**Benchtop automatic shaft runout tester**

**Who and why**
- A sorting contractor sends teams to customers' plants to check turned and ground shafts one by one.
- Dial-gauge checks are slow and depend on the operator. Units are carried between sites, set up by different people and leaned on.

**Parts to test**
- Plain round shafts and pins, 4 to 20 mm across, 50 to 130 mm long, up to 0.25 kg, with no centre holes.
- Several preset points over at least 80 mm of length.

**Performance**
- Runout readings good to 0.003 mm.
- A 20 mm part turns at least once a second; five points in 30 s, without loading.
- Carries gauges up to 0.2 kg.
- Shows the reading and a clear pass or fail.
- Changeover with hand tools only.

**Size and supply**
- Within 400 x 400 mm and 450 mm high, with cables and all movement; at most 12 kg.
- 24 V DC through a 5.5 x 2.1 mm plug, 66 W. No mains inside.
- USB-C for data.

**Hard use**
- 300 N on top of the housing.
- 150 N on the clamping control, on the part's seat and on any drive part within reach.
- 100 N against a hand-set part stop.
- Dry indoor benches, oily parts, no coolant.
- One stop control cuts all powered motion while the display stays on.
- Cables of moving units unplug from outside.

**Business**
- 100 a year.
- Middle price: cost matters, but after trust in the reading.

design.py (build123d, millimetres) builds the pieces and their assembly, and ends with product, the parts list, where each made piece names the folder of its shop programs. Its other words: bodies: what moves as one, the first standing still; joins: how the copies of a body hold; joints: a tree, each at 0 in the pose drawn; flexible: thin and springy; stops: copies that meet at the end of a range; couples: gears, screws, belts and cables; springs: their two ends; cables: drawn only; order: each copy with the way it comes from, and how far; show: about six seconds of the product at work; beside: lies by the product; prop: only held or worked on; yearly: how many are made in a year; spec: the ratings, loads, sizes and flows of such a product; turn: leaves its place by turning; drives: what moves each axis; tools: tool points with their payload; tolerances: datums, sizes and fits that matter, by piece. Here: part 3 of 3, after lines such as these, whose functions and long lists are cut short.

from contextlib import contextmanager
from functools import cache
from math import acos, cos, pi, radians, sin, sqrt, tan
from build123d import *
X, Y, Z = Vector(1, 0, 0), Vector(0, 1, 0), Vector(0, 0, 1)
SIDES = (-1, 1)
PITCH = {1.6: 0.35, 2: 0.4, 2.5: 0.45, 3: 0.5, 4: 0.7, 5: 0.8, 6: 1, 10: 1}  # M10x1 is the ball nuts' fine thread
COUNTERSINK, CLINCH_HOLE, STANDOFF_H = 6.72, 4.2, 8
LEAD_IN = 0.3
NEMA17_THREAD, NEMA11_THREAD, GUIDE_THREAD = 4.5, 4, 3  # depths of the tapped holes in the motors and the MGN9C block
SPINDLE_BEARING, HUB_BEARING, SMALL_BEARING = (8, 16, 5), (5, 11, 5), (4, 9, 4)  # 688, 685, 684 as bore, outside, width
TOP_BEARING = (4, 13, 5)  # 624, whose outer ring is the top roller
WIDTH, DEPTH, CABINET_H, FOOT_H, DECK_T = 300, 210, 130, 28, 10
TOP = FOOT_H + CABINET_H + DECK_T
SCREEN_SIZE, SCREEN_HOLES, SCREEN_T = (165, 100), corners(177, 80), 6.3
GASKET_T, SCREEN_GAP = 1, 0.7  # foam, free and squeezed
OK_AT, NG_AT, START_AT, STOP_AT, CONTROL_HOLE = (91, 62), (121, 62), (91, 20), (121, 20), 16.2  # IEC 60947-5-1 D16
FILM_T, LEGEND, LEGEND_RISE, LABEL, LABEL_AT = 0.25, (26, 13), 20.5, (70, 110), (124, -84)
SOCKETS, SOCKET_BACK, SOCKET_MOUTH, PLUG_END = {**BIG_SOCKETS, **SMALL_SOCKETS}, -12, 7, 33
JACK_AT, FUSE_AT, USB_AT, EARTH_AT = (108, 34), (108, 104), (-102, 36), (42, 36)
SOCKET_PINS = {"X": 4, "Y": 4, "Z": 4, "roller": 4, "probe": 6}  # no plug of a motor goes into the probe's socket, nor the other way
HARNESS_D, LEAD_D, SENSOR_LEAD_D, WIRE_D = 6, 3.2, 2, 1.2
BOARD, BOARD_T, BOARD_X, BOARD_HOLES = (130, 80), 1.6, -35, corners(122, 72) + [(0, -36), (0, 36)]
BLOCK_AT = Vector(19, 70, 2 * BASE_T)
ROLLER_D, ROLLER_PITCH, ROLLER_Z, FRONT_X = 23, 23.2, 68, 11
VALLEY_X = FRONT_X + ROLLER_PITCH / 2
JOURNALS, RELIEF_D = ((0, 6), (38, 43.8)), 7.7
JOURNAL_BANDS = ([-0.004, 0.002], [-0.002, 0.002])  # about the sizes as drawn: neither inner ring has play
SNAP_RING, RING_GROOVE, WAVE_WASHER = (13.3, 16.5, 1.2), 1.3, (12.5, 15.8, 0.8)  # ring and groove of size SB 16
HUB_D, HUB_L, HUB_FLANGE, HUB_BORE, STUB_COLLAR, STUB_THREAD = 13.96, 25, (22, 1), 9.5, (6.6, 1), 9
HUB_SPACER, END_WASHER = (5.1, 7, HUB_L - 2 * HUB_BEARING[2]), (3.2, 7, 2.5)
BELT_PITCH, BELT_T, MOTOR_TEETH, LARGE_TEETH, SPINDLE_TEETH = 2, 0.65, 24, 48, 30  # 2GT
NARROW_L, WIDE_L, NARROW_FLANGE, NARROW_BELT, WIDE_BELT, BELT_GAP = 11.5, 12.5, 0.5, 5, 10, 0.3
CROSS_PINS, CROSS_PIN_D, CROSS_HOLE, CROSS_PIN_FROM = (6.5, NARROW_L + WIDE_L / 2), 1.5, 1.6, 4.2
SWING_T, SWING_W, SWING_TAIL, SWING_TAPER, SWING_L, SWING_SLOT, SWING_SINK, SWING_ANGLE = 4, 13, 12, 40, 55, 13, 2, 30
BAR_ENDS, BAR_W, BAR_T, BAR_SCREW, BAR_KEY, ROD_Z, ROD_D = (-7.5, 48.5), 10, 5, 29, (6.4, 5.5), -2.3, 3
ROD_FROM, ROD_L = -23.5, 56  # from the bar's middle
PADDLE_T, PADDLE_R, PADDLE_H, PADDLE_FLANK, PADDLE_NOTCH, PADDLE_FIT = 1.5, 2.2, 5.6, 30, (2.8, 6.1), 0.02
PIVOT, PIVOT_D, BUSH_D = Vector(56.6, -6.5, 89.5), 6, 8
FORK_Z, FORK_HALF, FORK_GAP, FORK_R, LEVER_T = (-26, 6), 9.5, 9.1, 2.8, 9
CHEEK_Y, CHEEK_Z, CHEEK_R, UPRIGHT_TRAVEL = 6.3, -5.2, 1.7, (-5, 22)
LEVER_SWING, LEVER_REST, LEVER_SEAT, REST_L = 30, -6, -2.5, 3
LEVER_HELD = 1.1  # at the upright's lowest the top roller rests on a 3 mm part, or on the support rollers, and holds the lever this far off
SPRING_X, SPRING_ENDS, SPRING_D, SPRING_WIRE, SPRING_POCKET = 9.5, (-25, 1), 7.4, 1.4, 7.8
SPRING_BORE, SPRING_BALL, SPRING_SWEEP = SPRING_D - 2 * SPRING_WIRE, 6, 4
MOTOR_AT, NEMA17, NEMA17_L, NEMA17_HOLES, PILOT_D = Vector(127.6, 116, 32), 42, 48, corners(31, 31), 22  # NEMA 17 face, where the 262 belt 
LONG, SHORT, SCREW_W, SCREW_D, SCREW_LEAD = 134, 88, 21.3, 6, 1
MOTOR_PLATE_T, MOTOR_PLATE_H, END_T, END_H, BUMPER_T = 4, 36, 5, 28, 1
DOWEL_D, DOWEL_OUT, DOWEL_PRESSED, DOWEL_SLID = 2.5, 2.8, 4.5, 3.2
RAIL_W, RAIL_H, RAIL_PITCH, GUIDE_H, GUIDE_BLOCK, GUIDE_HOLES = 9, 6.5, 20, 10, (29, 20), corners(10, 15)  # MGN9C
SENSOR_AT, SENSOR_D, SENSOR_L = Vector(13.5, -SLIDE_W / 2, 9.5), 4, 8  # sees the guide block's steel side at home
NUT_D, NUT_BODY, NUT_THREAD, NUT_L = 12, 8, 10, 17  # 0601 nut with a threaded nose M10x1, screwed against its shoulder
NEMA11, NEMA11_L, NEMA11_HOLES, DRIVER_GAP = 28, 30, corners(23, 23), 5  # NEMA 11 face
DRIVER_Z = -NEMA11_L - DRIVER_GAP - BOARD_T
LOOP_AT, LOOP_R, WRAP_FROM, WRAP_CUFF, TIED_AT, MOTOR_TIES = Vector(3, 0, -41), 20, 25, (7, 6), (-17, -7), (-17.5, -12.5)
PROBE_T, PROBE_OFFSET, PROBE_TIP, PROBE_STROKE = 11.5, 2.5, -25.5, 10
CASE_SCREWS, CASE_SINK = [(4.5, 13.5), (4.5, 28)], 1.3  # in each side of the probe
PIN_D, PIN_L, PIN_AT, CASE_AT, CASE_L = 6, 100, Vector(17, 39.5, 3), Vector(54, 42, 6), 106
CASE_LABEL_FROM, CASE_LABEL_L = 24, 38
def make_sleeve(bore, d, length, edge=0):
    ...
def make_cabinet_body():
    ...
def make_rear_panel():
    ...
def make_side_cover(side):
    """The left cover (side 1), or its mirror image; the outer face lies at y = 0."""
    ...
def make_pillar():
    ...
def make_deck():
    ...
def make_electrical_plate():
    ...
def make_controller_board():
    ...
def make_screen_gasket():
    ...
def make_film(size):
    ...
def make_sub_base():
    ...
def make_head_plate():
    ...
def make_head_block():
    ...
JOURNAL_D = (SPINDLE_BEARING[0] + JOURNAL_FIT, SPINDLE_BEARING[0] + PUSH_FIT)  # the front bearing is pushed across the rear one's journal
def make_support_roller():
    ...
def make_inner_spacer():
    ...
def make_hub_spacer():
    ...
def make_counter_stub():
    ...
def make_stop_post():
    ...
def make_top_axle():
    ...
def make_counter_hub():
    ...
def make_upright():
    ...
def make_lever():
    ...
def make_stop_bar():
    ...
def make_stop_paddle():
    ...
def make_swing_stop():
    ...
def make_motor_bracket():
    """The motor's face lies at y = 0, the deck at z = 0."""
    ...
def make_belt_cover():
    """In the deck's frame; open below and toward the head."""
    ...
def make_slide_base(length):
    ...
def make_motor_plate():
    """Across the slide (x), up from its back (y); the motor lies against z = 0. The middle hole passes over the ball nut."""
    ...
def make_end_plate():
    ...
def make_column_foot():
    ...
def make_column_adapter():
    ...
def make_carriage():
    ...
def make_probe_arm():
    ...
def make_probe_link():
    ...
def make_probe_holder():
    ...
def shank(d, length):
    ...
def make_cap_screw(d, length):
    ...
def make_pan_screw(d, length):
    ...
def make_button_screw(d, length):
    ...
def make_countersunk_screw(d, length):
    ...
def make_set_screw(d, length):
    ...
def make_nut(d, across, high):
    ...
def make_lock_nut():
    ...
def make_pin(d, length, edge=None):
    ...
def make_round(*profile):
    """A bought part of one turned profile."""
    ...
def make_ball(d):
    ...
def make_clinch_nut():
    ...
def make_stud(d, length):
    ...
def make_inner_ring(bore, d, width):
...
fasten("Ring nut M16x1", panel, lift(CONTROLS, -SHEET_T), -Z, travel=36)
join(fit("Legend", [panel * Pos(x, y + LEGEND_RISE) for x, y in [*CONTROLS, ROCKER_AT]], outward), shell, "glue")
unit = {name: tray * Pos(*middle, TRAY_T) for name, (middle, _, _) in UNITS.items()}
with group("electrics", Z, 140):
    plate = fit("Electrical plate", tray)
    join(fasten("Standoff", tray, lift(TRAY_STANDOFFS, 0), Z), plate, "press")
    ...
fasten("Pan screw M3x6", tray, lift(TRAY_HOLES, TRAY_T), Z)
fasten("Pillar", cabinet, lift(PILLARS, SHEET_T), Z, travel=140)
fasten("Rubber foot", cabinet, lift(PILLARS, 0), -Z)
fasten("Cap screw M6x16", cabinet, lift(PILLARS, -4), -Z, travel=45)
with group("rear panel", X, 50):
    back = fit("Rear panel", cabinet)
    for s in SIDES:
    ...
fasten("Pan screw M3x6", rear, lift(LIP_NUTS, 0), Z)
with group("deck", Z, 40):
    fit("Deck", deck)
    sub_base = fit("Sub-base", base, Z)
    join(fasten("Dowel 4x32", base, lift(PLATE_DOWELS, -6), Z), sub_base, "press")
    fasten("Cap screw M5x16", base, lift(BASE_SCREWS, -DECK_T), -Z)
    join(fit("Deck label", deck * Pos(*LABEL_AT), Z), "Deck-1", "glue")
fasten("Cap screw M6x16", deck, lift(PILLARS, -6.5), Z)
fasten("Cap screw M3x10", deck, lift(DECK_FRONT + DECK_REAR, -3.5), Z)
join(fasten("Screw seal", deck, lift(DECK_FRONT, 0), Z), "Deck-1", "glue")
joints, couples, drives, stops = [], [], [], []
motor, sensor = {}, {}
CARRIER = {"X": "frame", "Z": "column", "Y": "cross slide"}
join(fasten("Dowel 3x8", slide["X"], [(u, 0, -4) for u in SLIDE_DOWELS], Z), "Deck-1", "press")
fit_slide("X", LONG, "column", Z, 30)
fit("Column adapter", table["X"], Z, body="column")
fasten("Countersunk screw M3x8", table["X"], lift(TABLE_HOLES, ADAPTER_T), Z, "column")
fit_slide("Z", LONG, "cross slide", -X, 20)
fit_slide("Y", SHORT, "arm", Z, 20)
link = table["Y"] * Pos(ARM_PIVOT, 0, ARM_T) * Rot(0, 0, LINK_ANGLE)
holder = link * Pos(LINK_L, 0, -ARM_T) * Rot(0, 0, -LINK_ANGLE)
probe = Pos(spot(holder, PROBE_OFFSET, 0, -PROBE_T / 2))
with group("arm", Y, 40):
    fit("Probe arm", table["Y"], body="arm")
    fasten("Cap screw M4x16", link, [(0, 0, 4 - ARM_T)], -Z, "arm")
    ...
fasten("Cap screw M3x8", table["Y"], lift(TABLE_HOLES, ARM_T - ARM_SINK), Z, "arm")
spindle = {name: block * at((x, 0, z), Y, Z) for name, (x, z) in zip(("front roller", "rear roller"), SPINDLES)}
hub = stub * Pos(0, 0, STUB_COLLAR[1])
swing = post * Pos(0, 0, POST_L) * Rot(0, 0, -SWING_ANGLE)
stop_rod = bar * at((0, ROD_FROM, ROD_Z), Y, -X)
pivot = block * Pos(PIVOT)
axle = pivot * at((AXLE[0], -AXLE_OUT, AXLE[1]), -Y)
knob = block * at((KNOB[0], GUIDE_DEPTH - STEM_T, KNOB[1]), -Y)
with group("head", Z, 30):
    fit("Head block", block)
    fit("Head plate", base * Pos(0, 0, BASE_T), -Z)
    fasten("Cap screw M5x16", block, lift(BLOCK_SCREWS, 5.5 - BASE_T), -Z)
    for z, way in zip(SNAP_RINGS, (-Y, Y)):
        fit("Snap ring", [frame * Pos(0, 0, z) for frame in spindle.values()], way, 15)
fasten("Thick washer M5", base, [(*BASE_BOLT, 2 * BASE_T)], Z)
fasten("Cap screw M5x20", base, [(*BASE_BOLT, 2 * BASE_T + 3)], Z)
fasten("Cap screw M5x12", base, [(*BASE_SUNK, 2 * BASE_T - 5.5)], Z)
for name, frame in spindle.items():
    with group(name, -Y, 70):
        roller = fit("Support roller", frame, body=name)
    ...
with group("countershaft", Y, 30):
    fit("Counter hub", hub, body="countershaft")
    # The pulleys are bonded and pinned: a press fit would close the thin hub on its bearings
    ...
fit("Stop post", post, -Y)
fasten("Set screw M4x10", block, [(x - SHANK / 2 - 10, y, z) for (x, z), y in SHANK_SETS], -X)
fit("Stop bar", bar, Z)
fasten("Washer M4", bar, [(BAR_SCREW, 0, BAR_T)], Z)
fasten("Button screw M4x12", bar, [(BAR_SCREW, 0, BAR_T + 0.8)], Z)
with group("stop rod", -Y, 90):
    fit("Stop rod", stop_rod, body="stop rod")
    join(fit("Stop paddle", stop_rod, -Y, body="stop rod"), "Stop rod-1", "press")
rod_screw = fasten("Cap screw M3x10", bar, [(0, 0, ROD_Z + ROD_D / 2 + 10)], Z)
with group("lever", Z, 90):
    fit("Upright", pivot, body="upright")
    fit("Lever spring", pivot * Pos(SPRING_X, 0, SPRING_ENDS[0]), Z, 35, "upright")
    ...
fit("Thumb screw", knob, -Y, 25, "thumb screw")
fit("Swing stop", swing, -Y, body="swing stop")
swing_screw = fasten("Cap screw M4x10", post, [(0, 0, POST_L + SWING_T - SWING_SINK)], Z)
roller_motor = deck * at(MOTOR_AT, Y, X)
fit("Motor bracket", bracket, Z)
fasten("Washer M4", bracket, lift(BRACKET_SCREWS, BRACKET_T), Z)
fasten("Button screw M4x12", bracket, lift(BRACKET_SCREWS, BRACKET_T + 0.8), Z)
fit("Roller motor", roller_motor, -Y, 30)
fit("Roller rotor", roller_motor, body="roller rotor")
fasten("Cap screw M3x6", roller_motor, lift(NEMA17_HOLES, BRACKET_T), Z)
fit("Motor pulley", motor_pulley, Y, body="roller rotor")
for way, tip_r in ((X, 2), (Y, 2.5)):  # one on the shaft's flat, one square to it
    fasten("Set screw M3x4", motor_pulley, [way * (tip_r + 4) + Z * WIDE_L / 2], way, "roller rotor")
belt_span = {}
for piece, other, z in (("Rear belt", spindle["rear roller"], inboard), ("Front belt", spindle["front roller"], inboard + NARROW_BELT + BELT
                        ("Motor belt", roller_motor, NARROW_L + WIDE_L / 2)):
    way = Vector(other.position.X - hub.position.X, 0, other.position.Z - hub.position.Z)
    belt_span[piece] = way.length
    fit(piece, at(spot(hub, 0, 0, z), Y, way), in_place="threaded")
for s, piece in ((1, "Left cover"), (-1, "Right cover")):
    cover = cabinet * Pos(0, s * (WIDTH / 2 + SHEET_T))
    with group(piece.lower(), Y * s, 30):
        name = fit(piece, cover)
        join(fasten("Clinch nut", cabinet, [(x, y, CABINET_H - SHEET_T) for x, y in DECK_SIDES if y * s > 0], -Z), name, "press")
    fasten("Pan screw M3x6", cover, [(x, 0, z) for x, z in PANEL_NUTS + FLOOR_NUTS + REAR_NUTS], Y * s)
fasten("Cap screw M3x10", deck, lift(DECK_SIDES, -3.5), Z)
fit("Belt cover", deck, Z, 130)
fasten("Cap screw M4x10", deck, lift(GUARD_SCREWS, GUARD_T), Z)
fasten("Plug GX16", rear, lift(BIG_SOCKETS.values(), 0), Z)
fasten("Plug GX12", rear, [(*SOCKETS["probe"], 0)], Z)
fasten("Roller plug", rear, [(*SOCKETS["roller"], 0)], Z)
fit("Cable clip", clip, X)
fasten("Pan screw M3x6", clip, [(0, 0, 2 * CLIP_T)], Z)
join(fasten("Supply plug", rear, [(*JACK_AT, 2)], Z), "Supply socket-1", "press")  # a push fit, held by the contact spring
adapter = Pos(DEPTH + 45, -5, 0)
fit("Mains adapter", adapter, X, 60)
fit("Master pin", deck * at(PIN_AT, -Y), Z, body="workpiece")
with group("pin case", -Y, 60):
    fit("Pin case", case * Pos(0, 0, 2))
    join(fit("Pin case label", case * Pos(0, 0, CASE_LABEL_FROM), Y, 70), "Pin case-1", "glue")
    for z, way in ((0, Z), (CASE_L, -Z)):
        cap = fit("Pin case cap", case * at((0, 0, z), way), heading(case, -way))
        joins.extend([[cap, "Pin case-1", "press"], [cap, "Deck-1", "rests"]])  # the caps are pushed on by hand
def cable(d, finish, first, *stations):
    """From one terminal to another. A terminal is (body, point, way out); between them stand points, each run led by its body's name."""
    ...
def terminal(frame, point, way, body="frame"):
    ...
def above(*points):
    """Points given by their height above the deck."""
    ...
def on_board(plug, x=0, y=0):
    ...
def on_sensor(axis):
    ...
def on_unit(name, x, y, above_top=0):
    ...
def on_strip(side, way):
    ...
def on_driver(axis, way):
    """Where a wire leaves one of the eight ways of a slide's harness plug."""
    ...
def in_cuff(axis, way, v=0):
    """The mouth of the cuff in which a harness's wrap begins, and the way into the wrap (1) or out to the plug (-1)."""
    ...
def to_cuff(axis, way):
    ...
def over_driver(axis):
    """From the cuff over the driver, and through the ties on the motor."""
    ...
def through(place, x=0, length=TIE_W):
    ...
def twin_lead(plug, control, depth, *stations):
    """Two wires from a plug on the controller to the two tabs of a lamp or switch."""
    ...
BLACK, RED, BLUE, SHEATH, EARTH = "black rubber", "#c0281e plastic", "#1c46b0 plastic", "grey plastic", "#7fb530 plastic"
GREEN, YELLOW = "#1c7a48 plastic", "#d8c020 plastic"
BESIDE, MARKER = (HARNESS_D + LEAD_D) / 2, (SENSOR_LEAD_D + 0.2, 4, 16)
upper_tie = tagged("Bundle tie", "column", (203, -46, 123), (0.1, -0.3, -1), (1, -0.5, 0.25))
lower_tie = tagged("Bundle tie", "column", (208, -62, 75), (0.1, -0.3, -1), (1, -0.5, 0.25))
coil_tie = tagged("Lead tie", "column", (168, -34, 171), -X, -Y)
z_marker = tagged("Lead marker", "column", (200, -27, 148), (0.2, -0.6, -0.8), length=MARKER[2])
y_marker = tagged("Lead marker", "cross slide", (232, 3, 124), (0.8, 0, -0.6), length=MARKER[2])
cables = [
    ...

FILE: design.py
    *[cable(1.3, finish, terminal(motor[axis], (x, -15.5, DRIVER_Z - 2.4), -Y, CARRIER[axis]), spot(motor[axis], x, -25, DRIVER_Z + 3.6),
            terminal(motor[axis], (x, -16.5, 3 - NEMA11_L), -Y, CARRIER[axis]))
      for axis in motor for x, finish in zip((3, 1, -1, -3), (RED, BLUE, GREEN, BLACK))],
    cable(SENSOR_LEAD_D, BLACK, on_sensor("X"), *above((150, 11, 9), (155, 28, 10), (157, 48, 22), (159, 56, 40), (163, 56, 49)), on_driver("X", 0)),
    cable(SENSOR_LEAD_D, BLACK, on_sensor("Z"), *through(z_marker, length=MARKER[2]), *above((197, -42, 141), (188, -41, 155), (180, -35, 168)), *through(coil_tie),
          *above((159, -34, 178), (168, -33, 186), (182, -29, 179), (191, -20, 179)), *over_driver("Z")[::-1], in_cuff("Z", 1)[1], to_cuff("Z", 6), on_driver("Z", 6)),
    cable(SENSOR_LEAD_D, BLACK, on_sensor("Y"), *above((201, 8, 125), (214, 4, 131)), *through(y_marker, length=MARKER[2]),
          *above((241, 4, 108), (228, 8, 104), (212, 13, 118), (212, 16, 130)), *over_driver("Y")[::-1], in_cuff("Y", 1)[1], to_cuff("Y", 6), on_driver("Y", 6)),
    cable(3.5, BLACK, terminal(adapter, (0, 82, 16), Y), Vector(263, 103, 18), Vector(276, 110, 40), terminal(rear, (*JACK_AT, 28), Z)),
    cable(2, RED, terminal(rear, (JACK_AT[0], JACK_AT[1] + 1.8, -13), -Z), Vector(176, 110, 85), Vector(168, 110, 118), terminal(rear, (FUSE_AT[0], FUSE_AT[1] - 3, -26), -Z)),
    cable(2, RED, terminal(rear, (FUSE_AT[0], FUSE_AT[1] + 3, -26), -Z), Vector(90, 112, 112), Vector(30, 117, 92), terminal(rocker, (0, 3.5, -18), -Z)),
    cable(2, RED, terminal(rocker, (0, -3.5, -18), -Z), Vector(20, 110, 80), on_unit("filter", -14, 6)),
    cable(2, BLUE, terminal(rear, (JACK_AT[0], JACK_AT[1] - 1.8, -13), -Z), Vector(130, 112, 70), Vector(55, 100, 88), on_unit("filter", -14, -6)),
    *[cable(2, finish, on_unit("filter", 14, 6 * s), spot(unit["filter"], 26, 7.5 * s, 34), on_strip(-1, s)) for s, finish in zip(SIDES, (BLUE, RED))],
    cable(2, RED, on_strip(1, 1), Vector(95, 78, 80), on_board("supply", y=2)),
    cable(2, BLUE, on_strip(1, -1), Vector(90, 69, 66), on_board("supply", y=-2)),
    cable(2, EARTH, on_strip(1, 0), Vector(118, 84, 80), Vector(165, 42, 80), terminal(rear, (EARTH_AT[0], EARTH_AT[1] + 3.5, -4), Y)),
    cable(2, EARTH, on_strip(-1, 0), spot(unit["filter"], 20, 0, 42), on_unit("filter", 0, 0)),
    cable(4, SHEATH, on_board("relay"), Vector(106, 44, 74), Vector(115, 27, 86), on_unit("relay", 0, 0)),
    cable(4, SHEATH, on_board("roller"), Vector(108, 34, 67), Vector(124, 48, 81), on_unit("driver", -21, 0, 7)),
    cable(4, SHEATH, on_board("probe"), Vector(90, -70, 78), on_unit("counter", -5, 0)),
    cable(4, SHEATH, on_board("usb"), Vector(115, -66, 74), terminal(rear, (*USB_AT, -16), -Z)),
    cable(3, SHEATH, on_board("screen"), Vector(24, 14, 82), terminal(screen, (8, -12, -SCREEN_T - BOARD_T - 6), -Z)),
    *twin_lead("ok", OK_AT, 32, Vector(36, -50, 88), Vector(28, -84, 94)),
    *twin_lead("ng", NG_AT, 32, Vector(38, -62, 80), Vector(28, -100, 92), Vector(22, -114, 96)),
    *twin_lead("start", START_AT, 30, Vector(26, -30, 70), Vector(14, -76, 56)),
    *twin_lead("stop", STOP_AT, 30, Vector(32, -68, 66), Vector(16, -110, 55)),
]

if __name__ == "__main__":
    assembly = Compound(children=[
        *[p * make_cabinet_body() for p in places["Cabinet body"]],  # Cabinet body
        *[p * make_rear_panel() for p in places["Rear panel"]],  # Rear panel
        *[p * make_side_cover(1) for p in places["Left cover"]],  # Left cover
        *[p * make_side_cover(-1) for p in places["Right cover"]],  # Right cover
        *[p * make_pillar() for p in places["Pillar"]],  # Pillar
        *[p * make_deck() for p in places["Deck"]],  # Deck
        *[p * make_film(LABEL) for p in places["Deck label"]],  # Deck label
        *[p * make_film(LEGEND) for p in places["Legend"]],  # Legend
        *[p * make_screen_gasket() for p in places["Screen gasket"]],  # Screen gasket
        *[p * make_electrical_plate() for p in places["Electrical plate"]],  # Electrical plate
        *[p * make_controller_board() for p in places["Controller board"]],  # Controller board
        *[p * make_sub_base() for p in places["Sub-base"]],  # Sub-base
        *[p * make_head_plate() for p in places["Head plate"]],  # Head plate
        *[p * make_head_block() for p in places["Head block"]],  # Head block
        *[p * make_support_roller() for p in places["Support roller"]],  # Support roller
        *[p * make_inner_spacer() for p in places["Inner spacer"]],  # Inner spacer
        *[p * make_counter_stub() for p in places["Counter stub"]],  # Counter stub
        *[p * make_counter_hub() for p in places["Counter hub"]],  # Counter hub
        *[p * make_hub_spacer() for p in places["Hub spacer"]],  # Hub spacer
        *[p * make_upright() for p in places["Upright"]],  # Upright
        *[p * make_lever() for p in places["Lever"]],  # Lever

        *[p * make_sleeve(SPRING_BORE, SPRING_D, SPRING_ENDS[1] - SPRING_ENDS[0]) for p in places["Lever spring"]],  # Lever spring
        *[p * make_top_axle() for p in places["Top axle"]],  # Top axle
        *[p * make_stop_bar() for p in places["Stop bar"]],  # Stop bar
        *[p * make_stop_paddle() for p in places["Stop paddle"]],  # Stop paddle
        *[p * make_stop_post() for p in places["Stop post"]],  # Stop post
        *[p * make_swing_stop() for p in places["Swing stop"]],  # Swing stop
        *[p * make_motor_bracket() for p in places["Motor bracket"]],  # Motor bracket
        *[p * make_belt_cover() for p in places["Belt cover"]],  # Belt cover
        *[p * make_slide_base(LONG) for p in places["Long slide base"]],  # Long slide base
        *[p * make_slide_base(SHORT) for p in places["Short slide base"]],  # Short slide base
        *[p * make_motor_plate() for p in places["Motor plate"]],  # Motor plate
        *[p * make_end_plate() for p in places["End plate"]],  # End plate
        *[p * make_column_foot() for p in places["Column foot"]],  # Column foot
        *[p * make_column_adapter() for p in places["Column adapter"]],  # Column adapter
        *[p * make_carriage() for p in places["Carriage"]],  # Carriage
        *[p * make_probe_arm() for p in places["Probe arm"]],  # Probe arm
        *[p * make_probe_link() for p in places["Probe link"]],  # Probe link
        *[p * make_probe_holder() for p in places["Probe holder"]],  # Probe holder
        *[p * make_slide_motor() for p in places["Slide motor"]],  # Slide motor
        *[p * make_slide_driver() for p in places["Slide driver"]],  # Slide driver
        *[p * make_film((20, 18)) for p in places["Motor type plate"]],  # Motor type plate
        *[p * make_cable_tie() for p in places["Cable tie"]],  # Cable tie
        *[p * make_bundle_tie(HARNESS_D, LEAD_D) for p in places["Bundle tie"]],  # Bundle tie
        *[p * make_bundle_tie(SENSOR_LEAD_D, SENSOR_LEAD_D) for p in places["Lead tie"]],  # Lead tie
        *[p * make_sleeve(*MARKER) for p in places["Lead marker"]],  # Lead marker
        *[p * make_sleeve(HARNESS_D, *WRAP_CUFF) for p in places["Harness cuff"]],  # Harness cuff
        *[p * make_cable_clip() for p in places["Cable clip"]],  # Cable clip
        *[p * make_pin(6, 2, 0.2) for p in places["Encoder magnet"]],  # Encoder magnet
        *[p * make_sleeve(2.7, 4.5, DRIVER_GAP) for p in places["Driver spacer"]],  # Driver spacer
        *[p * make_plug(8, 12, 4.8) for p in places["Harness plug"]],  # Harness plug
        *[p * make_plug(4, 8, 4.8) for p in places["Phase plug"]],  # Phase plug
        *[p * make_plug(7, 6, 4) for p in places["Motor plug"]],  # Motor plug
        *[p * make_ball_screw(LONG) for p in places["X ball screw"]],  # X ball screw
        *[p * make_ball_nut() for p in places["X ball nut"]],  # X ball nut
        *[p * make_ball_screw(LONG) for p in places["Z ball screw"]],  # Z ball screw
        *[p * make_ball_nut() for p in places["Z ball nut"]],  # Z ball nut
        *[p * make_ball_screw(SHORT) for p in places["Y ball screw"]],  # Y ball screw
        *[p * make_ball_nut() for p in places["Y ball nut"]],  # Y ball nut
        *[p * make_rail(LONG) for p in places["Long rail"]],  # Long rail
        *[p * make_rail(SHORT) for p in places["Short rail"]],  # Short rail
        *[p * make_guide_block() for p in places["Guide block"]],  # Guide block
        *[p * make_pin(SENSOR_D - 0.04, SENSOR_L, 0.2) for p in places["Home sensor"]],  # Home sensor
        *[p * make_round((0, 0), (5, 0), (4.2, -BUMPER_T), (0, -BUMPER_T)) for p in places["Bumper"]],  # Bumper
        *[p * make_probe() for p in places["Probe"]],  # Probe
        *[p * make_plunger() for p in places["Probe plunger"]],  # Probe plunger
        *[p * make_sleeve(8, 11.4, 2, LEAD_IN) for p in places["Probe gland nut"]],  # Probe gland nut
        *[p * make_film((9, 29)) for p in places["Probe type plate"]],  # Probe type plate
        *[p * make_roller_motor() for p in places["Roller motor"]],  # Roller motor
        *[p * make_roller_rotor() for p in places["Roller rotor"]],  # Roller rotor
        *[p * make_flanged_pulley(MOTOR_TEETH, 5.03, 3, [X, Y]) for p in places["Motor pulley"]],  # Motor pulley
        *[p * make_flanged_pulley(LARGE_TEETH, round(HUB_D), CROSS_HOLE, [X]) for p in places["Large pulley"]],  # Large pulley
        *[p * make_counter_pulley() for p in places["Counter pulley"]],  # Counter pulley
        *[p * make_spindle_pulley() for p in places["Spindle pulley"]],  # Spindle pulley
        *[p * make_belt(LARGE_TEETH, MOTOR_TEETH, belt_span["Motor belt"], WIDE_BELT) for p in places["Motor belt"]],  # Motor belt
        *[p * make_belt(SPINDLE_TEETH, SPINDLE_TEETH, belt_span["Front belt"], NARROW_BELT) for p in places["Front belt"]],  # Front belt
        *[p * make_belt(SPINDLE_TEETH, SPINDLE_TEETH, belt_span["Rear belt"], NARROW_BELT) for p in places["Rear belt"]],  # Rear belt
        *[p * make_inner_ring(*SPINDLE_BEARING) for p in places["Bearing 688 inner ring"]],  # Bearing 688 inner ring
        *[p * make_outer_ring(*SPINDLE_BEARING) for p in places["Bearing 688 outer ring"]],  # Bearing 688 outer ring
        *[p * make_inner_ring(*HUB_BEARING) for p in places["Bearing 685 inner ring"]],  # Bearing 685 inner ring
        *[p * make_outer_ring(*HUB_BEARING) for p in places["Bearing 685 outer ring"]],  # Bearing 685 outer ring
        *[p * make_inner_ring(*SMALL_BEARING) for p in places["Bearing 684 inner ring"]],  # Bearing 684 inner ring
        *[p * make_outer_ring(*SMALL_BEARING) for p in places["Bearing 684 outer ring"]],  # Bearing 684 outer ring
        *[p * make_inner_ring(*TOP_BEARING) for p in places["Bearing 624 inner ring"]],  # Bearing 624 inner ring
        *[p * make_outer_ring(*TOP_BEARING) for p in places["Top roller"]],  # Top roller
        *[p * make_snap_ring() for p in places["Snap ring"]],  # Snap ring
        *[p * make_sleeve(*WAVE_WASHER) for p in places["Wave washer"]],  # Wave washer
        *[p * make_ball(SPRING_BALL) for p in places["Spring ball"]],  # Spring ball
        *[p * make_sleeve(PIVOT_D + 0.04, BUSH_D + 0.03, LEVER_T, LEAD_IN) for p in places["Lever bush"]],  # Lever bush
        *[p * make_round(*shank(5, 20), (5, 0), (11, 0), (11, 3), (21, 3), (22, 3.5), (22, 10), (20, 11), (0, 11)) for p in places["Thumb screw"]],  # Thumb screw
        *[p * make_screen() for p in places["Touch screen"]],  # Touch screen
        *[p * make_screen_board() for p in places["Screen board"]],  # Screen board
        *[p * make_sleeve(3.2, 6, SCREEN_T + SCREEN_GAP) for p in places["Screen spacer"]],  # Screen spacer
        *[p * make_rocker_body() for p in places["Power switch"]],  # Power switch
        *[p * make_rocker() for p in places["Power rocker"]],  # Power rocker
        *[p * make_control_body(26) for p in places["OK lamp"]],  # OK lamp
        *[p * make_lens() for p in places["OK lens"]],  # OK lens
        *[p * make_control_body(26) for p in places["NG lamp"]],  # NG lamp
        *[p * make_lens() for p in places["NG lens"]],  # NG lens
        *[p * make_control_body(24) for p in places["Start switch"]],  # Start switch
        *[p * make_lens(1.5) for p in places["Start button"]],  # Start button
        *[p * make_control_body(24) for p in places["Emergency stop switch"]],  # Emergency stop switch
        *[p * make_mushroom() for p in places["Emergency stop button"]],  # Emergency stop button
        *[p * make_boxed_unit("driver") for p in places["Roller driver"]],  # Roller driver
        *[p * make_boxed_unit("relay") for p in places["Stop relay"]],  # Stop relay
        *[p * make_boxed_unit("filter") for p in places["Supply filter"]],  # Supply filter
        *[p * make_boxed_unit("terminals") for p in places["Terminal strip"]],  # Terminal strip
        *[p * make_boxed_unit("counter") for p in places["Probe counter"]],  # Probe counter
        *[p * make_round((0, -26), (10, -26), (10, -10), (12, -10), (12, 0), (15, 0), (15, 3), (12, 3), (12, 9), (0, 9)) for p in places["Fuse holder"]],  # Fuse holder
        *[p * make_round((0, -16), (10, -16), (10, -10), (12, -10), (12, 0), (16, 0), (16, 2), (9, 2), (9, -5), (0, -5)) for p in places["USB socket"]],  # USB socket
        *[p * make_round((0, -13), (6.5, -13), (6.5, -8), (8, -8), (8, 0), (10, 0), (10, 2), (5.5, 2), (5.5, -7.5), (0, -7.5)) for p in places["Supply socket"]],  # Supply socket
        *[p * make_round((0, -9), (5.5, -9), (5.5, 0), (10, 0), (10, 16), (6, 26), (0, 26)) for p in places["Supply plug"]],  # Supply plug
        *[p * make_mains_adapter() for p in places["Mains adapter"]],  # Mains adapter
        *[p * make_round((6.4, 0), (28, 0), (23.5, FOOT_H - 2), (20, FOOT_H), (12, FOOT_H), (12, 4), (6.4, 4)) for p in places["Rubber foot"]],  # Rubber foot
        *[p * make_round((0, 0), (8, 0), (8, FILM_T), (0, FILM_T)) for p in places["Screw seal"]],  # Screw seal
        *[p * make_round_socket(16, SOCKET_PINS["X"]) for p in places["Socket GX16"]],  # Socket GX16
        *[p * make_round_plug(16, SOCKET_PINS["X"]) for p in places["Plug GX16"]],  # Plug GX16
        *[p * make_round_socket(12, SOCKET_PINS["probe"]) for p in places["Socket GX12"]],  # Socket GX12
        *[p * make_round_plug(12, SOCKET_PINS["probe"]) for p in places["Plug GX12"]],  # Plug GX12
        *[p * make_round_socket(12, SOCKET_PINS["roller"]) for p in places["Roller socket"]],  # Roller socket
        *[p * make_round_plug(12, SOCKET_PINS["roller"]) for p in places["Roller plug"]],  # Roller plug
        *[p * make_nut(16, 19, 4) for p in places["Ring nut M16x1"]],  # Ring nut M16x1
        *[p * make_nut(12, 15, 4) for p in places["Ring nut M12x1"]],  # Ring nut M12x1
        *[p * make_nut(8, 11, 2.5) for p in places["Ring nut M8x1"]],  # Ring nut M8x1
        *[p * make_pin(PIN_D, PIN_L, LEAD_IN) for p in places["Master pin"]],  # Master pin
        *[p * make_sleeve(8, 10, CASE_L - 4) for p in places["Pin case"]],  # Pin case
        *[p * make_sleeve(10.04, 10 + 2 * FILM_T, CASE_LABEL_L) for p in places["Pin case label"]],  # Pin case label
        *[p * make_round((0, 0), (10, 0), (12, 1), (12, 16), (9.95, 16), (9.95, 2), (0, 2)) for p in places["Pin case cap"]],  # Pin case cap
        *[p * make_cap_screw(2, 8) for p in places["Cap screw M2x8"]],  # Cap screw M2x8
        *[p * make_cap_screw(2.5, 5) for p in places["Cap screw M2.5x5"]],  # Cap screw M2.5x5
        *[p * make_cap_screw(3, 5) for p in places["Cap screw M3x5"]],  # Cap screw M3x5
        *[p * make_cap_screw(3, 6) for p in places["Cap screw M3x6"]],  # Cap screw M3x6
        *[p * make_cap_screw(3, 8) for p in places["Cap screw M3x8"]],  # Cap screw M3x8
        *[p * make_cap_screw(3, 10) for p in places["Cap screw M3x10"]],  # Cap screw M3x10
        *[p * make_cap_screw(3, 12) for p in places["Cap screw M3x12"]],  # Cap screw M3x12
        *[p * make_cap_screw(4, 10) for p in places["Cap screw M4x10"]],  # Cap screw M4x10
        *[p * make_cap_screw(4, 16) for p in places["Cap screw M4x16"]],  # Cap screw M4x16
        *[p * make_cap_screw(5, 12) for p in places["Cap screw M5x12"]],  # Cap screw M5x12
        *[p * make_cap_screw(5, 16) for p in places["Cap screw M5x16"]],  # Cap screw M5x16
        *[p * make_cap_screw(5, 20) for p in places["Cap screw M5x20"]],  # Cap screw M5x20
        *[p * make_cap_screw(6, 16) for p in places["Cap screw M6x16"]],  # Cap screw M6x16
        *[p * make_pan_screw(1.6, 3) for p in places["Pan screw M1.6x3"]],  # Pan screw M1.6x3
        *[p * make_pan_screw(2.5, 6) for p in places["Pan screw M2.5x6"]],  # Pan screw M2.5x6
        *[p * make_pan_screw(2.5, 10) for p in places["Pan screw M2.5x10"]],  # Pan screw M2.5x10
        *[p * make_pan_screw(3, 6) for p in places["Pan screw M3x6"]],  # Pan screw M3x6
        *[p * make_set_screw(3, 4) for p in places["Set screw M3x4"]],  # Set screw M3x4
        *[p * make_set_screw(3, 8) for p in places["Set screw M3x8"]],  # Set screw M3x8
        *[p * make_set_screw(4, 10) for p in places["Set screw M4x10"]],  # Set screw M4x10
        *[p * make_button_screw(3, 8) for p in places["Button screw M3x8"]],  # Button screw M3x8
        *[p * make_button_screw(4, 12) for p in places["Button screw M4x12"]],  # Button screw M4x12
        *[p * make_countersunk_screw(3, 8) for p in places["Countersunk screw M3x8"]],  # Countersunk screw M3x8
        *[p * make_nut(3, 5.5, 2.4) for p in places["Nut M3"]],  # Nut M3
        *[p * make_lock_nut() for p in places["Lock nut M4"]],  # Lock nut M4
        *[p * make_sleeve(3.2, 9, 0.8) for p in places["Large washer M3"]],  # Large washer M3
        *[p * make_sleeve(*END_WASHER) for p in places["Thick washer M3"]],  # Thick washer M3
        *[p * make_sleeve(4.3, 9, 0.8) for p in places["Washer M4"]],  # Washer M4
        *[p * make_sleeve(5.3, 10, 3, LEAD_IN) for p in places["Thick washer M5"]],  # Thick washer M5
        *[p * make_clinch_nut() for p in places["Clinch nut"]],  # Clinch nut
        *[p * make_sleeve(3, CLINCH_HOLE, STANDOFF_H) for p in places["Standoff"]],  # Standoff
        *[p * make_stud(3, 15) for p in places["Screen stud"]],  # Screen stud
        *[p * make_stud(4, 12) for p in places["Earth stud"]],  # Earth stud
        *[p * make_pin(CROSS_PIN_D, 4) for p in places["Cross pin 1.5x4"]],  # Cross pin 1.5x4
        *[p * make_pin(CROSS_PIN_D, 10) for p in places["Cross pin 1.5x10"]],  # Cross pin 1.5x10
        *[p * make_pin(DOWEL_D, 6) for p in places["Dowel 2.5x6"]],  # Dowel 2.5x6
        *[p * make_pin(DOWEL_D, 10) for p in places["Dowel 2.5x10"]],  # Dowel 2.5x10
        *[p * make_pin(3, 8) for p in places["Dowel 3x8"]],  # Dowel 3x8
        *[p * make_pin(4, 32) for p in places["Dowel 4x32"]],  # Dowel 4x32
        *[p * make_pin(PIVOT_D, 18) for p in places["Pivot pin"]],  # Pivot pin
        *[p * make_pin(ROD_D, ROD_L) for p in places["Stop rod"]],  # Stop rod
    ])


# ================================================================ Product

def made(folder, material="aluminium 6061-T6", finish="#161718 anodised"):
    return {"folder": folder, "material": material, "finish": finish}


def bought(name, finish, material, grams, *threads):
    return {"bought": name, "finish": finish, "material": material, "grams": grams, **({"threads": list(threads)} if threads else {})}


def thread(d, pitch, a, b, male=True, x=0, y=0):
    return {"male": male, "d": d, "pitch": pitch, "from": [x, y, a], "to": [x, y, b]}


def tapped(d, points, a, b):
    return [thread(d, PITCH[d], a, b, False, x, y) for x, y in points]


def cross_thread(way, a, b, z):
    return {"male": False, "d": 3, "pitch": PITCH[3], "from": way * b + Z * z, "to": way * a + Z * z}


def joint(name, kind, on, frame, axis, **more):
    return {"name": name, "type": kind, "on": on, "moves": name, "at": frame.position, "axis": axis, **more}


GREY, GROUND, STAINLESS = "#cfd1cb paint", "#706e6a steel", "stainless steel 303"
TOUGH = "alloy steel 42CrMo4"  # bar as sold, quenched and tempered to a yield of 750 MPa
SLIDE_MOTOR = ("ball screw stepper motor NEMA 11 x 30, 0.06 N m, 0.67 A, 24 V 5 W, with preloaded bearings for 200 N of thrust; "
               "its shaft is a ball screw 0601 C7 with journal 4, 142 long (X, Z) or 96 (Y), with nut 12 x 17, nose M10x1")
ROLLER_MOTOR = "stepper motor NEMA 17 x 48, 0.4 N m, 1.5 A, 24 V 12 W"
SPINDLE_BALLS = "ball bearing 688 ZZ, 8 x 16 x 5, class P4, high point marked"
NUT_NOSE = thread(NUT_THREAD, PITCH[NUT_THREAD], NUT_BODY, NUT_L)
CASE_THREADS = [{"male": False, "d": 1.6, "pitch": PITCH[1.6], "from": [x, s * (PROBE_T / 2 - CASE_SINK), z], "to": [x, s * (PROBE_T / 2 - CASE_SINK - 3.8), z]}
                for x, z in CASE_SCREWS for s in SIDES]
PROBE = "digital contact probe, 10 mm stroke, 0.5 um, 1 N return spring, 5 V"
SCREEN = "7 inch serial touch screen 800 x 480, 5 V 3 W"
POWER_SWITCH = "rocker switch KCD1, 6 A"
LAMP = "{} LED indicator lamp 16 mm, 24 V 0.4 W"
START = "push button switch 16 mm, 1 NO, 24 V 3 A, spring return"
EMERGENCY_STOP = "emergency stop switch 16 mm, 1 NC, 24 V 3 A, latching, turn to release"
BARREL = thread(16, 1, 0, -12)
SCREW_KINDS = {"Cap screw": ("ISO4762", "blackened steel"), "Pan screw": ("ISO7045", "stainless steel"), "Set screw": ("ISO4026", "steel"),
               "Button screw": ("ISO7380", "steel"), "Countersunk screw": ("ISO10642", "blackened steel")}

# The master pin is carried by hand from the deck to the valley, and pushed against the stop rod
PIN_SEAT = Vector(BLOCK_AT.X + VALLEY_X, PIN_AT.Y, BLOCK_AT.Z + ROLLER_Z + sqrt((ROLLER_D + PIN_D) ** 2 - ROLLER_PITCH ** 2) / 2)
UNLOADED = {"workpiece.slide": 0, "workpiece.turn": 0}
PIN_PUSH = stop_rod.position.Y - PIN_AT.Y
tip = spot(probe, 0, 0, PROBE_TIP)
REACH, DROP = tip.X - PIN_SEAT.X, tip.Z - TOP - PIN_SEAT.Z - PIN_D / 2

product = {
    "name": "Benchtop automatic shaft runout tester",
    "yearly": 100,
    "pieces": {
        "Cabinet body": made("cabinet_body", "steel DC01", GREY),
        "Rear panel": made("rear_panel", "steel DC01", GREY),
        "Left cover": made("left_cover", "steel DC01", GREY),
        "Right cover": made("right_cover", "steel DC01", GREY),
        "Pillar": made("pillar", finish="aluminium"),
        "Deck": made("deck"),
        "Deck label": made("deck_label", "PET", "#e4eaf2 plastic"),
        "Legend": made("legend", "PET", "white plastic"),
        "Screen gasket": made("screen_gasket", "foam", "black rubber"),
        "Electrical plate": made("electrical_plate", "galvanised steel DX51D", "zinc steel"),
        "Controller board": made("controller_board", "FR4", "green plastic"),
        "Sub-base": made("sub_base", "steel C45", GROUND),
        "Head plate": made("head_plate", "steel C45", GROUND),
        "Head block": made("head_block"),
        "Support roller": made("support_roller", "bearing steel 100Cr6", "steel"),
        "Inner spacer": made("inner_spacer", "steel C45", "steel"),
        "Counter stub": made("counter_stub", TOUGH, "steel"),
        "Counter hub": made("counter_hub", STAINLESS, "stainless steel"),
        "Hub spacer": made("hub_spacer", "steel C45", "steel"),
        "Upright": made("upright"),
        "Lever": made("lever"),
        "Lever spring": made("lever_spring", "spring steel", "blackened steel"),
        "Top axle": made("top_axle", TOUGH, "steel"),
        "Stop bar": made("stop_bar"),
        "Stop paddle": made("stop_paddle", "steel DC01", "blackened steel"),
        "Stop post": made("stop_post", "free-cutting steel 11SMnPb30", "blackened steel"),
        "Swing stop": made("swing_stop", TOUGH, "blackened steel"),
        "Motor bracket": made("motor_bracket", "steel DC01", "black paint"),
        "Belt cover": made("belt_cover", "steel DC01", "black paint"),
        "Long slide base": made("long_slide_base"),
        "Short slide base": made("short_slide_base"),
        "Motor plate": made("motor_plate"),
        "End plate": made("end_plate"),
        "Column foot": made("column_foot"),
        "Column adapter": made("column_adapter", "steel C45", "blackened steel"),
        "Carriage": made("carriage"),
        "Probe arm": made("probe_arm"),
        "Probe link": made("probe_link"),
        "Probe holder": made("probe_holder"),
        "Slide motor": bought(SLIDE_MOTOR, "black paint", "steel", 85, *tapped(2.5, NEMA11_HOLES, 0, -NEMA11_THREAD), *tapped(2.5, NEMA11_HOLES, -NEMA11_L, 5 - NEMA11_L)),
        "Slide driver": bought("closed-loop stepper driver board for NEMA 11, 24 V 1.5 A, RS-485, 14 bit magnetic encoder", "#20262a plastic", "FR4", 5),
        "Motor type plate": bought("self-adhesive type plate 20 x 18 of the motor", "#d8d8d4 plastic", "PET", 0.1),
        "Cable tie": bought("cable tie 3 x 150, trimmed", "black plastic", "PA6", 0.5),
        "Bundle tie": bought("cable tie 3 x 100, trimmed", "black plastic", "PA6", 0.2),
        "Lead tie": bought("cable tie 3 x 60, trimmed", "black plastic", "PA6", 0.1),
        "Lead marker": bought("cable marker sleeve 4 x 16", "white plastic", "PVC", 0.2),
        "Harness cuff": bought("heat-shrink sleeve 7 x 6 on the end of the spiral wrap", "black plastic", "PVC", 0.1),
        "Cable clip": bought("nylon P-clip 12.7, for M3", "black plastic", "PA6", 1),
        "Encoder magnet": {"bought": "MAGNET 6x2", "material": "NdFeB N35H, diametrically magnetised"},
        "Driver spacer": bought("spacer 2.7 x 4.5 x 5", "black plastic", "PA6", 0.1),
        "Harness plug": bought("JST PH 8-way side-entry socket with plug", "white plastic", "PA6", 1),
        "Phase plug": bought("JST PH 4-way side-entry socket with plug", "white plastic", "PA6", 0.5),
        "Motor plug": bought("JST PH motor plug", "white plastic", "PA6", 0.5),
        "X ball screw": bought(SLIDE_MOTOR, "steel", "steel", 55),
        "X ball nut": bought(SLIDE_MOTOR, "steel", "steel", 9, NUT_NOSE),
        "Z ball screw": bought(SLIDE_MOTOR, "steel", "steel", 55),
        "Z ball nut": bought(SLIDE_MOTOR, "steel", "steel", 9, NUT_NOSE),
        "Y ball screw": bought(SLIDE_MOTOR, "steel", "steel", 46),
        "Y ball nut": bought(SLIDE_MOTOR, "steel", "steel", 9, NUT_NOSE),
        "Long rail": bought("profile rail MGN9 x 130", "steel", "steel", 49),
        "Short rail": bought("profile rail MGN9 x 84", "steel", "steel", 32),
        "Guide block": bought("linear guide block MGN9C with wipers, preload Z1", "steel", "steel", 16, *tapped(3, GUIDE_HOLES, GUIDE_H, GUIDE_H - GUIDE_THREAD)),
        "Home sensor": bought("short inductive proximity sensor 4 x 8 with three-core lead, NPN, 24 V 10 mA", "blackened steel", "steel", 1),
        "Bumper": {"bought": "FOOT 5x1"},
        "Probe": bought(PROBE, "#26282b paint", "aluminium", 30, thread(8, 0.5, -3.5, -5.5), *CASE_THREADS),
        "Probe plunger": bought(PROBE, "stainless steel", "steel", 4),
        "Probe gland nut": bought("wiper nut M8x0.5 of the probe", "stainless steel", "steel", 1, thread(8, 0.5, 0, 2, False)),
        "Probe type plate": bought("self-adhesive type plate 9 x 29 of the probe", "#1c35a8 plastic", "PET", 0.1),
        "Roller motor": bought(ROLLER_MOTOR, "black paint", "steel", 260, *tapped(3, NEMA17_HOLES, 0, -NEMA17_THREAD)),
        "Roller rotor": bought(ROLLER_MOTOR, "steel", "steel", 100),
        "Motor pulley": bought("timing pulley 2GT 24 teeth, bore 5", "aluminium", "aluminium", 5, *[cross_thread(way, 2.5, 7.4, WIDE_L / 2) for way in (X, Y)]),
        "Large pulley": bought("timing pulley 2GT 48 teeth, bore 14 H7, cross drilled", "aluminium", "aluminium", 19),
        "Counter pulley": bought("timing pulley 2GT 30 teeth, bore 14 H7, cross drilled", "steel", "steel", 11),
        "Spindle pulley": bought("timing pulley 2GT 30 teeth, D-bore 6, recessed", "steel", "steel", 19),
        "Motor belt": bought("timing belt 262-2GT-10", "black rubber", "rubber", 4),
        "Front belt": bought("timing belt 138-2GT-5", "black rubber", "rubber", 1),
        "Rear belt": bought("timing belt 146-2GT-5", "black rubber", "rubber", 1),
        "Bearing 688 inner ring": bought(SPINDLE_BALLS, "steel", "steel", 1.2),
        "Bearing 688 outer ring": bought(SPINDLE_BALLS, "steel", "steel", 2.6),
        "Bearing 685 inner ring": {"bought": "BEARING 685"},
        "Bearing 685 outer ring": {"bought": "BEARING 685"},
        "Bearing 684 inner ring": {"bought": "BEARING 684"},
        "Bearing 684 outer ring": {"bought": "BEARING 684"},
        "Bearing 624 inner ring": {"bought": "BEARING 624"},
        "Top roller": {"bought": "BEARING 624"},
        "Snap ring": {**bought("snap ring SB 16 for bores, without lugs", "blackened steel", "spring steel", 0.5), "flexible": True},
        "Wave washer": {**bought("wave washer 12.5 x 15.8 for bearings, 1.5 high when free, 20 N at 0.8", "steel", "spring steel", 0.1), "flexible": True},
        "Spring ball": {"bought": "BALL 6"},
        "Lever bush": bought("sintered bronze bush 6 x 8 x 9", "bronze", "sintered bronze", 1.4),
        "Thumb screw": bought("thumb screw M5x20, head 22", "blackened steel", "steel", 28, thread(5, 0.8, 0, -20)),
        "Touch screen": bought(SCREEN, "#8fbfd0 plastic", "glass", 170),
        "Screen board": bought(SCREEN, "green plastic", "FR4", 70),
        "Screen spacer": bought("spacer 3.2 x 6 x 7", "brass", "brass", 1),
        "Power switch": bought(POWER_SWITCH, "black plastic", "PA6", 4),
        "Power rocker": bought(POWER_SWITCH, "#7a1418 plastic", "PC", 1),
        "OK lamp": bought(LAMP.format("green"), "black plastic", "PA6", 7, BARREL),
        "OK lens": bought(LAMP.format("green"), "#079a5c plastic", "PC", 2),
        "NG lamp": bought(LAMP.format("red"), "black plastic", "PA6", 7, BARREL),
        "NG lens": bought(LAMP.format("red"), "#b0121f plastic", "PC", 2),
        "Start switch": bought(START, "black plastic", "PA6", 7, BARREL),
        "Start button": bought(START, "#22ad2c plastic", "PC", 2),
        "Emergency stop switch": bought(EMERGENCY_STOP, "black plastic", "PA6", 10, BARREL),
        "Emergency stop button": bought(EMERGENCY_STOP, "#d01c2a plastic", "PC", 6),
        "Roller driver": bought("stepper driver 24 V 2.2 A, step and direction", "black paint", "aluminium", 90),
        "Stop relay": bought("flange relay, coil 24 V 0.5 W, contact 10 A", "#d9a441 plastic", "PC", 22),
        "Supply filter": bought("DC line filter 24 V 6 A", "zinc steel", "steel", 50),
        "Terminal strip": bought("barrier terminal strip, 3 ways, 15 A", "black plastic", "PA6", 20),
        "Probe counter": bought("probe counter module 24 V 1 W, RS-485", "dark grey plastic", "ABS", 35),
        "Fuse holder": bought("panel fuse holder with fuse 5 x 20, T 4 A", "black plastic", "PA6", 7, thread(12, 1, 0, -10)),
        "USB socket": bought("round USB-C panel socket, four leads, with 5k1 from each CC pin to ground", "black plastic", "PA6", 6, thread(12, 1, 0, -10)),
        "Supply socket": bought("DC panel socket 5.5 x 2.1, 24 V 5 A", "steel", "brass", 4, thread(8, 1, 0, -8)),
        "Supply plug": bought("DC plug 5.5 x 2.1 on the adapter's cord", "black plastic", "PVC", 6),
        "Mains adapter": bought("desktop power adapter, output 24 V 5 A 120 W", "black plastic", "PC", 380),
        "Rubber foot": bought("conical rubber foot 28 x 28 with steel washer, for M6", "black rubber", "rubber", 16),
        "Screw seal": bought("round self-adhesive tamper seal 8", "#35b878 plastic", "PET", 0.1),
        "Socket GX16": bought("GX16 panel socket, 4 pins, 5 A", "steel", "zinc", 7, thread(16, 1, 0, -8), thread(16, 1, 2, SOCKET_MOUTH)),
        "Plug GX16": bought("GX16 cable plug with cord clamp, 4 pins, 5 A", "steel", "zinc", 14, thread(16, 1, 3, SOCKET_MOUTH, False)),
        "Socket GX12": bought("GX12 panel socket, 6 pins, 3 A", "steel", "zinc", 4, thread(12, 1, 0, -8), thread(12, 1, 2, SOCKET_MOUTH)),
        "Plug GX12": bought("GX12 cable plug with cord clamp, 6 pins, 3 A", "steel", "zinc", 8, thread(12, 1, 3, SOCKET_MOUTH, False)),
        "Roller socket": bought("GX12 panel socket, 4 pins, 3 A", "steel", "zinc", 4, thread(12, 1, 0, -8), thread(12, 1, 2, SOCKET_MOUTH)),
        "Roller plug": bought("GX12 cable plug with cord clamp, 4 pins, 3 A", "steel", "zinc", 8, thread(12, 1, 3, SOCKET_MOUTH, False)),
        "Ring nut M16x1": bought("panel nut M16x1", "black plastic", "PA6", 1, thread(16, 1, 0, 4, False)),
        "Ring nut M12x1": bought("panel nut M12x1", "black plastic", "PA6", 1, thread(12, 1, 0, 4, False)),
        "Ring nut M8x1": bought("panel nut M8x1", "black plastic", "PA6", 1, thread(8, 1, 0, 2.5, False)),
        "Master pin": {**bought("master pin 6 x 100", GROUND, "steel", 22), "prop": True},
        "Pin case": {**bought("storage tube of the master pin", "clear", "PC", 3), "prop": True},
        "Pin case label": {**bought("self-adhesive label of the storage tube", "white plastic", "PET", 0.1), "prop": True},
        "Pin case cap": {**bought("cap of the storage tube", "black plastic", "PVC", 1), "prop": True},
        "Nut M3": {"bought": "ISO4032 M3"},

        "Lock nut M4": {"bought": "ISO10511 M4", "finish": "blackened steel"},
        "Large washer M3": bought("large washer ISO 7093, 3.2 x 9 x 0.8", "blackened steel", "steel", 0.3),
        "Thick washer M3": bought("hardened washer 3.2 x 7 x 2.5", "blackened steel", "steel", 0.6),
        "Washer M4": {"bought": "ISO7089 M4"},
        "Thick washer M5": bought("hardened washer 5.3 x 10 x 3", "blackened steel", "steel", 1.3),
        "Clinch nut": {"bought": "CLINCH M3"},
        "Standoff": {"bought": "STANDOFF M3x8"},
        "Screen stud": {"bought": "STUD M3x15", "finish": GREY},
        "Earth stud": {"bought": "STUD M4x12"},
        "Cross pin 1.5x4": {"bought": "ISO2338 1.5x4"},
        "Cross pin 1.5x10": {"bought": "ISO2338 1.5x10"},
        "Dowel 2.5x6": {"bought": "ISO2338 2.5x6"},
        "Dowel 2.5x10": {"bought": "ISO2338 2.5x10"},
        "Dowel 3x8": {"bought": "ISO2338 3x8"},
        "Dowel 4x32": {"bought": "ISO2338 4x32"},
        "Pivot pin": {"bought": "ISO2338 6x18"},
        "Stop rod": bought("hardened and ground rod 3 x 56", "blackened steel", "steel", 3.1),
        **{name: {"bought": f"{standard} {name.split()[-1]}", "finish": finish}
           for kind, (standard, finish) in SCREW_KINDS.items() for name in places if name.startswith(kind)},
    },
    "bodies": bodies,
    "joins": joins,
    "joints": [
        *joints,
        # Link and holder are set by hand, as far as the probe clears the Y slide. Each clamp screw is slackened before its setting moves
        joint("link", "hinge", "arm", link, Y, range=[-150, 60], after={"X": 30, **UNLOADED}, holds_by=[link_nut, "Probe link-1"]),
        joint("holder", "hinge", "link", holder, Y, range=[-232, 79], holds_by=[holder_screw, "Probe link-1"]),
        joint("plunger", "slide", "holder", probe, Z, range=[0, PROBE_STROKE]),
        *[joint(name, "hinge", "frame", frame, Y) for name, frame in spindle.items()],
        joint("countershaft", "hinge", "frame", hub, Y),
        joint("roller rotor", "hinge", "frame", roller_motor, Y),
        joint("thumb screw", "screw", "frame", knob, -Y, pitch=PITCH[5], range=[0, 360]),  # it can also be screwed right out
        joint("upright", "slide", "frame", knob, Z, range=UPRIGHT_TRAVEL, after={"thumb screw": 90, "lever": LEVER_HELD, **UNLOADED}, holds_by=["Thumb screw-1", "Upright-1"]),
        joint("lever", "hinge", "upright", pivot, Y, range=[0, LEVER_SWING]),
        joint("top axle", "slide", "lever", axle, -Y, range=[-1.5, 18.5], comes_out=True, holds_by=[axle_screw, "Top axle-1"]),
        joint("top roller", "hinge", "top axle", axle, Y),
        joint("stop rod", "slide", "frame", stop_rod, Y, range=[-29, -ROD_FROM - BAR_W / 2 - PADDLE_T], after={"lever": LEVER_SWING, **UNLOADED},
              comes_out=True, holds_by=[rod_screw, "Stop rod-1"]),
        joint("swing stop", "turn-slide", "frame", swing, heading(swing, X), about=-Y, range={"slide": [-SWING_SLOT, 0], "turn": [0, 90 + SWING_ANGLE]},
              after=UNLOADED, holds_by=[swing_screw, "Swing stop-1"]),
        # Detent, return spring and latch lie inside the bought switches; the stop button's turn to release has no joint
        joint("rocker", "hinge", "frame", rocker, Y, range=[0, 20], holds_by=["Power switch-1", "Power rocker-1"]),
        joint("start button", "slide", "frame", panel * Pos(*START_AT), -outward, range=[0, 1.5], holds_by=["Start switch-1", "Start button-1"]),
        joint("stop button", "slide", "frame", panel * Pos(*STOP_AT), -outward, range=[0, 2], holds_by=["Emergency stop switch-1", "Emergency stop button-1"]),
        joint("workpiece", "turn-slide", "frame", deck * Pos((PIN_AT + PIN_SEAT) / 2), Y, range={"slide": [0, PIN_PUSH], "turn": [0, 180]},
              after={"workpiece.turn": 180}, loose=True),
    ],
    "stops": [
        *stops,
        *[{"joint": "lever", "at": a, "between": ["Lever-1", "Upright-1"]} for a in (0, LEVER_SWING)],
        *[{"joint": "plunger", "at": a, "between": ["Probe plunger-1", "Probe-1"]} for a in (0, PROBE_STROKE)],
        *[{"joint": "upright", "at": a, "between": ["Upright-1", "Thumb screw-1"]} for a in UPRIGHT_TRAVEL],
    ],
    "couples": [
        *couples,
        {"follows": "countershaft", "drive": "front roller", "between": ["Counter pulley-1", "Spindle pulley-1"], "belt": "Front belt-1"},
        {"follows": "rear roller", "drive": "countershaft", "between": ["Spindle pulley-2", "Counter pulley-1"], "belt": "Rear belt-1"},
        {"follows": "roller rotor", "drive": "countershaft", "between": ["Motor pulley-1", "Large pulley-1"], "belt": "Motor belt-1"},
    ],
    # Roller motor: 0.3 N m running and 0.375 N m from rest, through 24 to 48 teeth
    "drives": [*drives, {"joint": "front roller", "by": ["Roller motor-1", "Roller rotor-1"], "rated": 0.6, "peak": 0.75, "speed": 390, "brake": False}],
    "tools": [{"on": "Probe-1", "at": tip, "payload_kg": 0.2}],
    "springs": [{"copy": "Lever spring-1", "from": ["upright", spot(pivot, SPRING_X, 0, SPRING_ENDS[0])], "to": ["lever", spot(pivot, SPRING_X, 0, SPRING_ENDS[1])]}],
    "cables": cables,
    "order": order[0],
    "beside": ["Mains adapter-1"],
    "tolerances": {"Support roller": {"features": [{"at": [d / 2, 0, sum(span) / 2], "size": band} for d, span, band in zip(JOURNAL_D, JOURNALS, JOURNAL_BANDS)]}},
    "show": [
        {"move": {"lever": 20, "thumb screw": 90}, "seconds": 0.3},
        {"move": {"upright": -3, "workpiece.turn": 180}, "seconds": 0.6},
        {"move": {"thumb screw": 0, "workpiece.slide": PIN_PUSH}, "seconds": 0.3},
        {"move": {"lever": 5.1, "start button": 1.5}, "seconds": 0.3},
        {"move": {"start button": 0, "X": 8, "Y": REACH}, "seconds": 0.7},
        {"move": {"Z": DROP}, "seconds": 0.8},
        {"move": {"Z": DROP + 5, "plunger": 5}, "seconds": 0.2},
        {"move": {"front roller": 180, "top roller": 180 * ROLLER_D / TOP_BEARING[1]}, "seconds": 0.8, "steady": True},
        {"move": {"Z": DROP, "plunger": 0}, "seconds": 0.2},
        {"move": {"Z": DROP - 10, "X": 55}, "seconds": 0.9},
        {"move": {"Z": DROP}, "seconds": 0.3},
        {"move": {"Z": DROP + 5, "plunger": 5}, "seconds": 0.2},
        {"move": {"front roller": 360, "top roller": 360 * ROLLER_D / TOP_BEARING[1]}, "seconds": 0.8, "steady": True},
        {"move": {"Z": DROP, "plunger": 0}, "seconds": 0.2},
        {"move": {"Z": 0, "Y": 0, "X": 0}, "seconds": 1},
    ],
    "spec": {"grams": 10500, "volts": 24, "watts": 66,
             "loads": [{"joint": "lever", "newtons": 150}, {"on": "Support roller-1", "newtons": 150, "way": -Z}, {"on": "Belt cover-1", "newtons": 150, "way": -Z},
                       {"on": "Swing stop-1", "newtons": 100, "way": Y, "at": spot(swing, SWING_L - 2, -4, SWING_T)}, {"on": "Deck-1", "newtons": 300, "way": -Z}]},
}
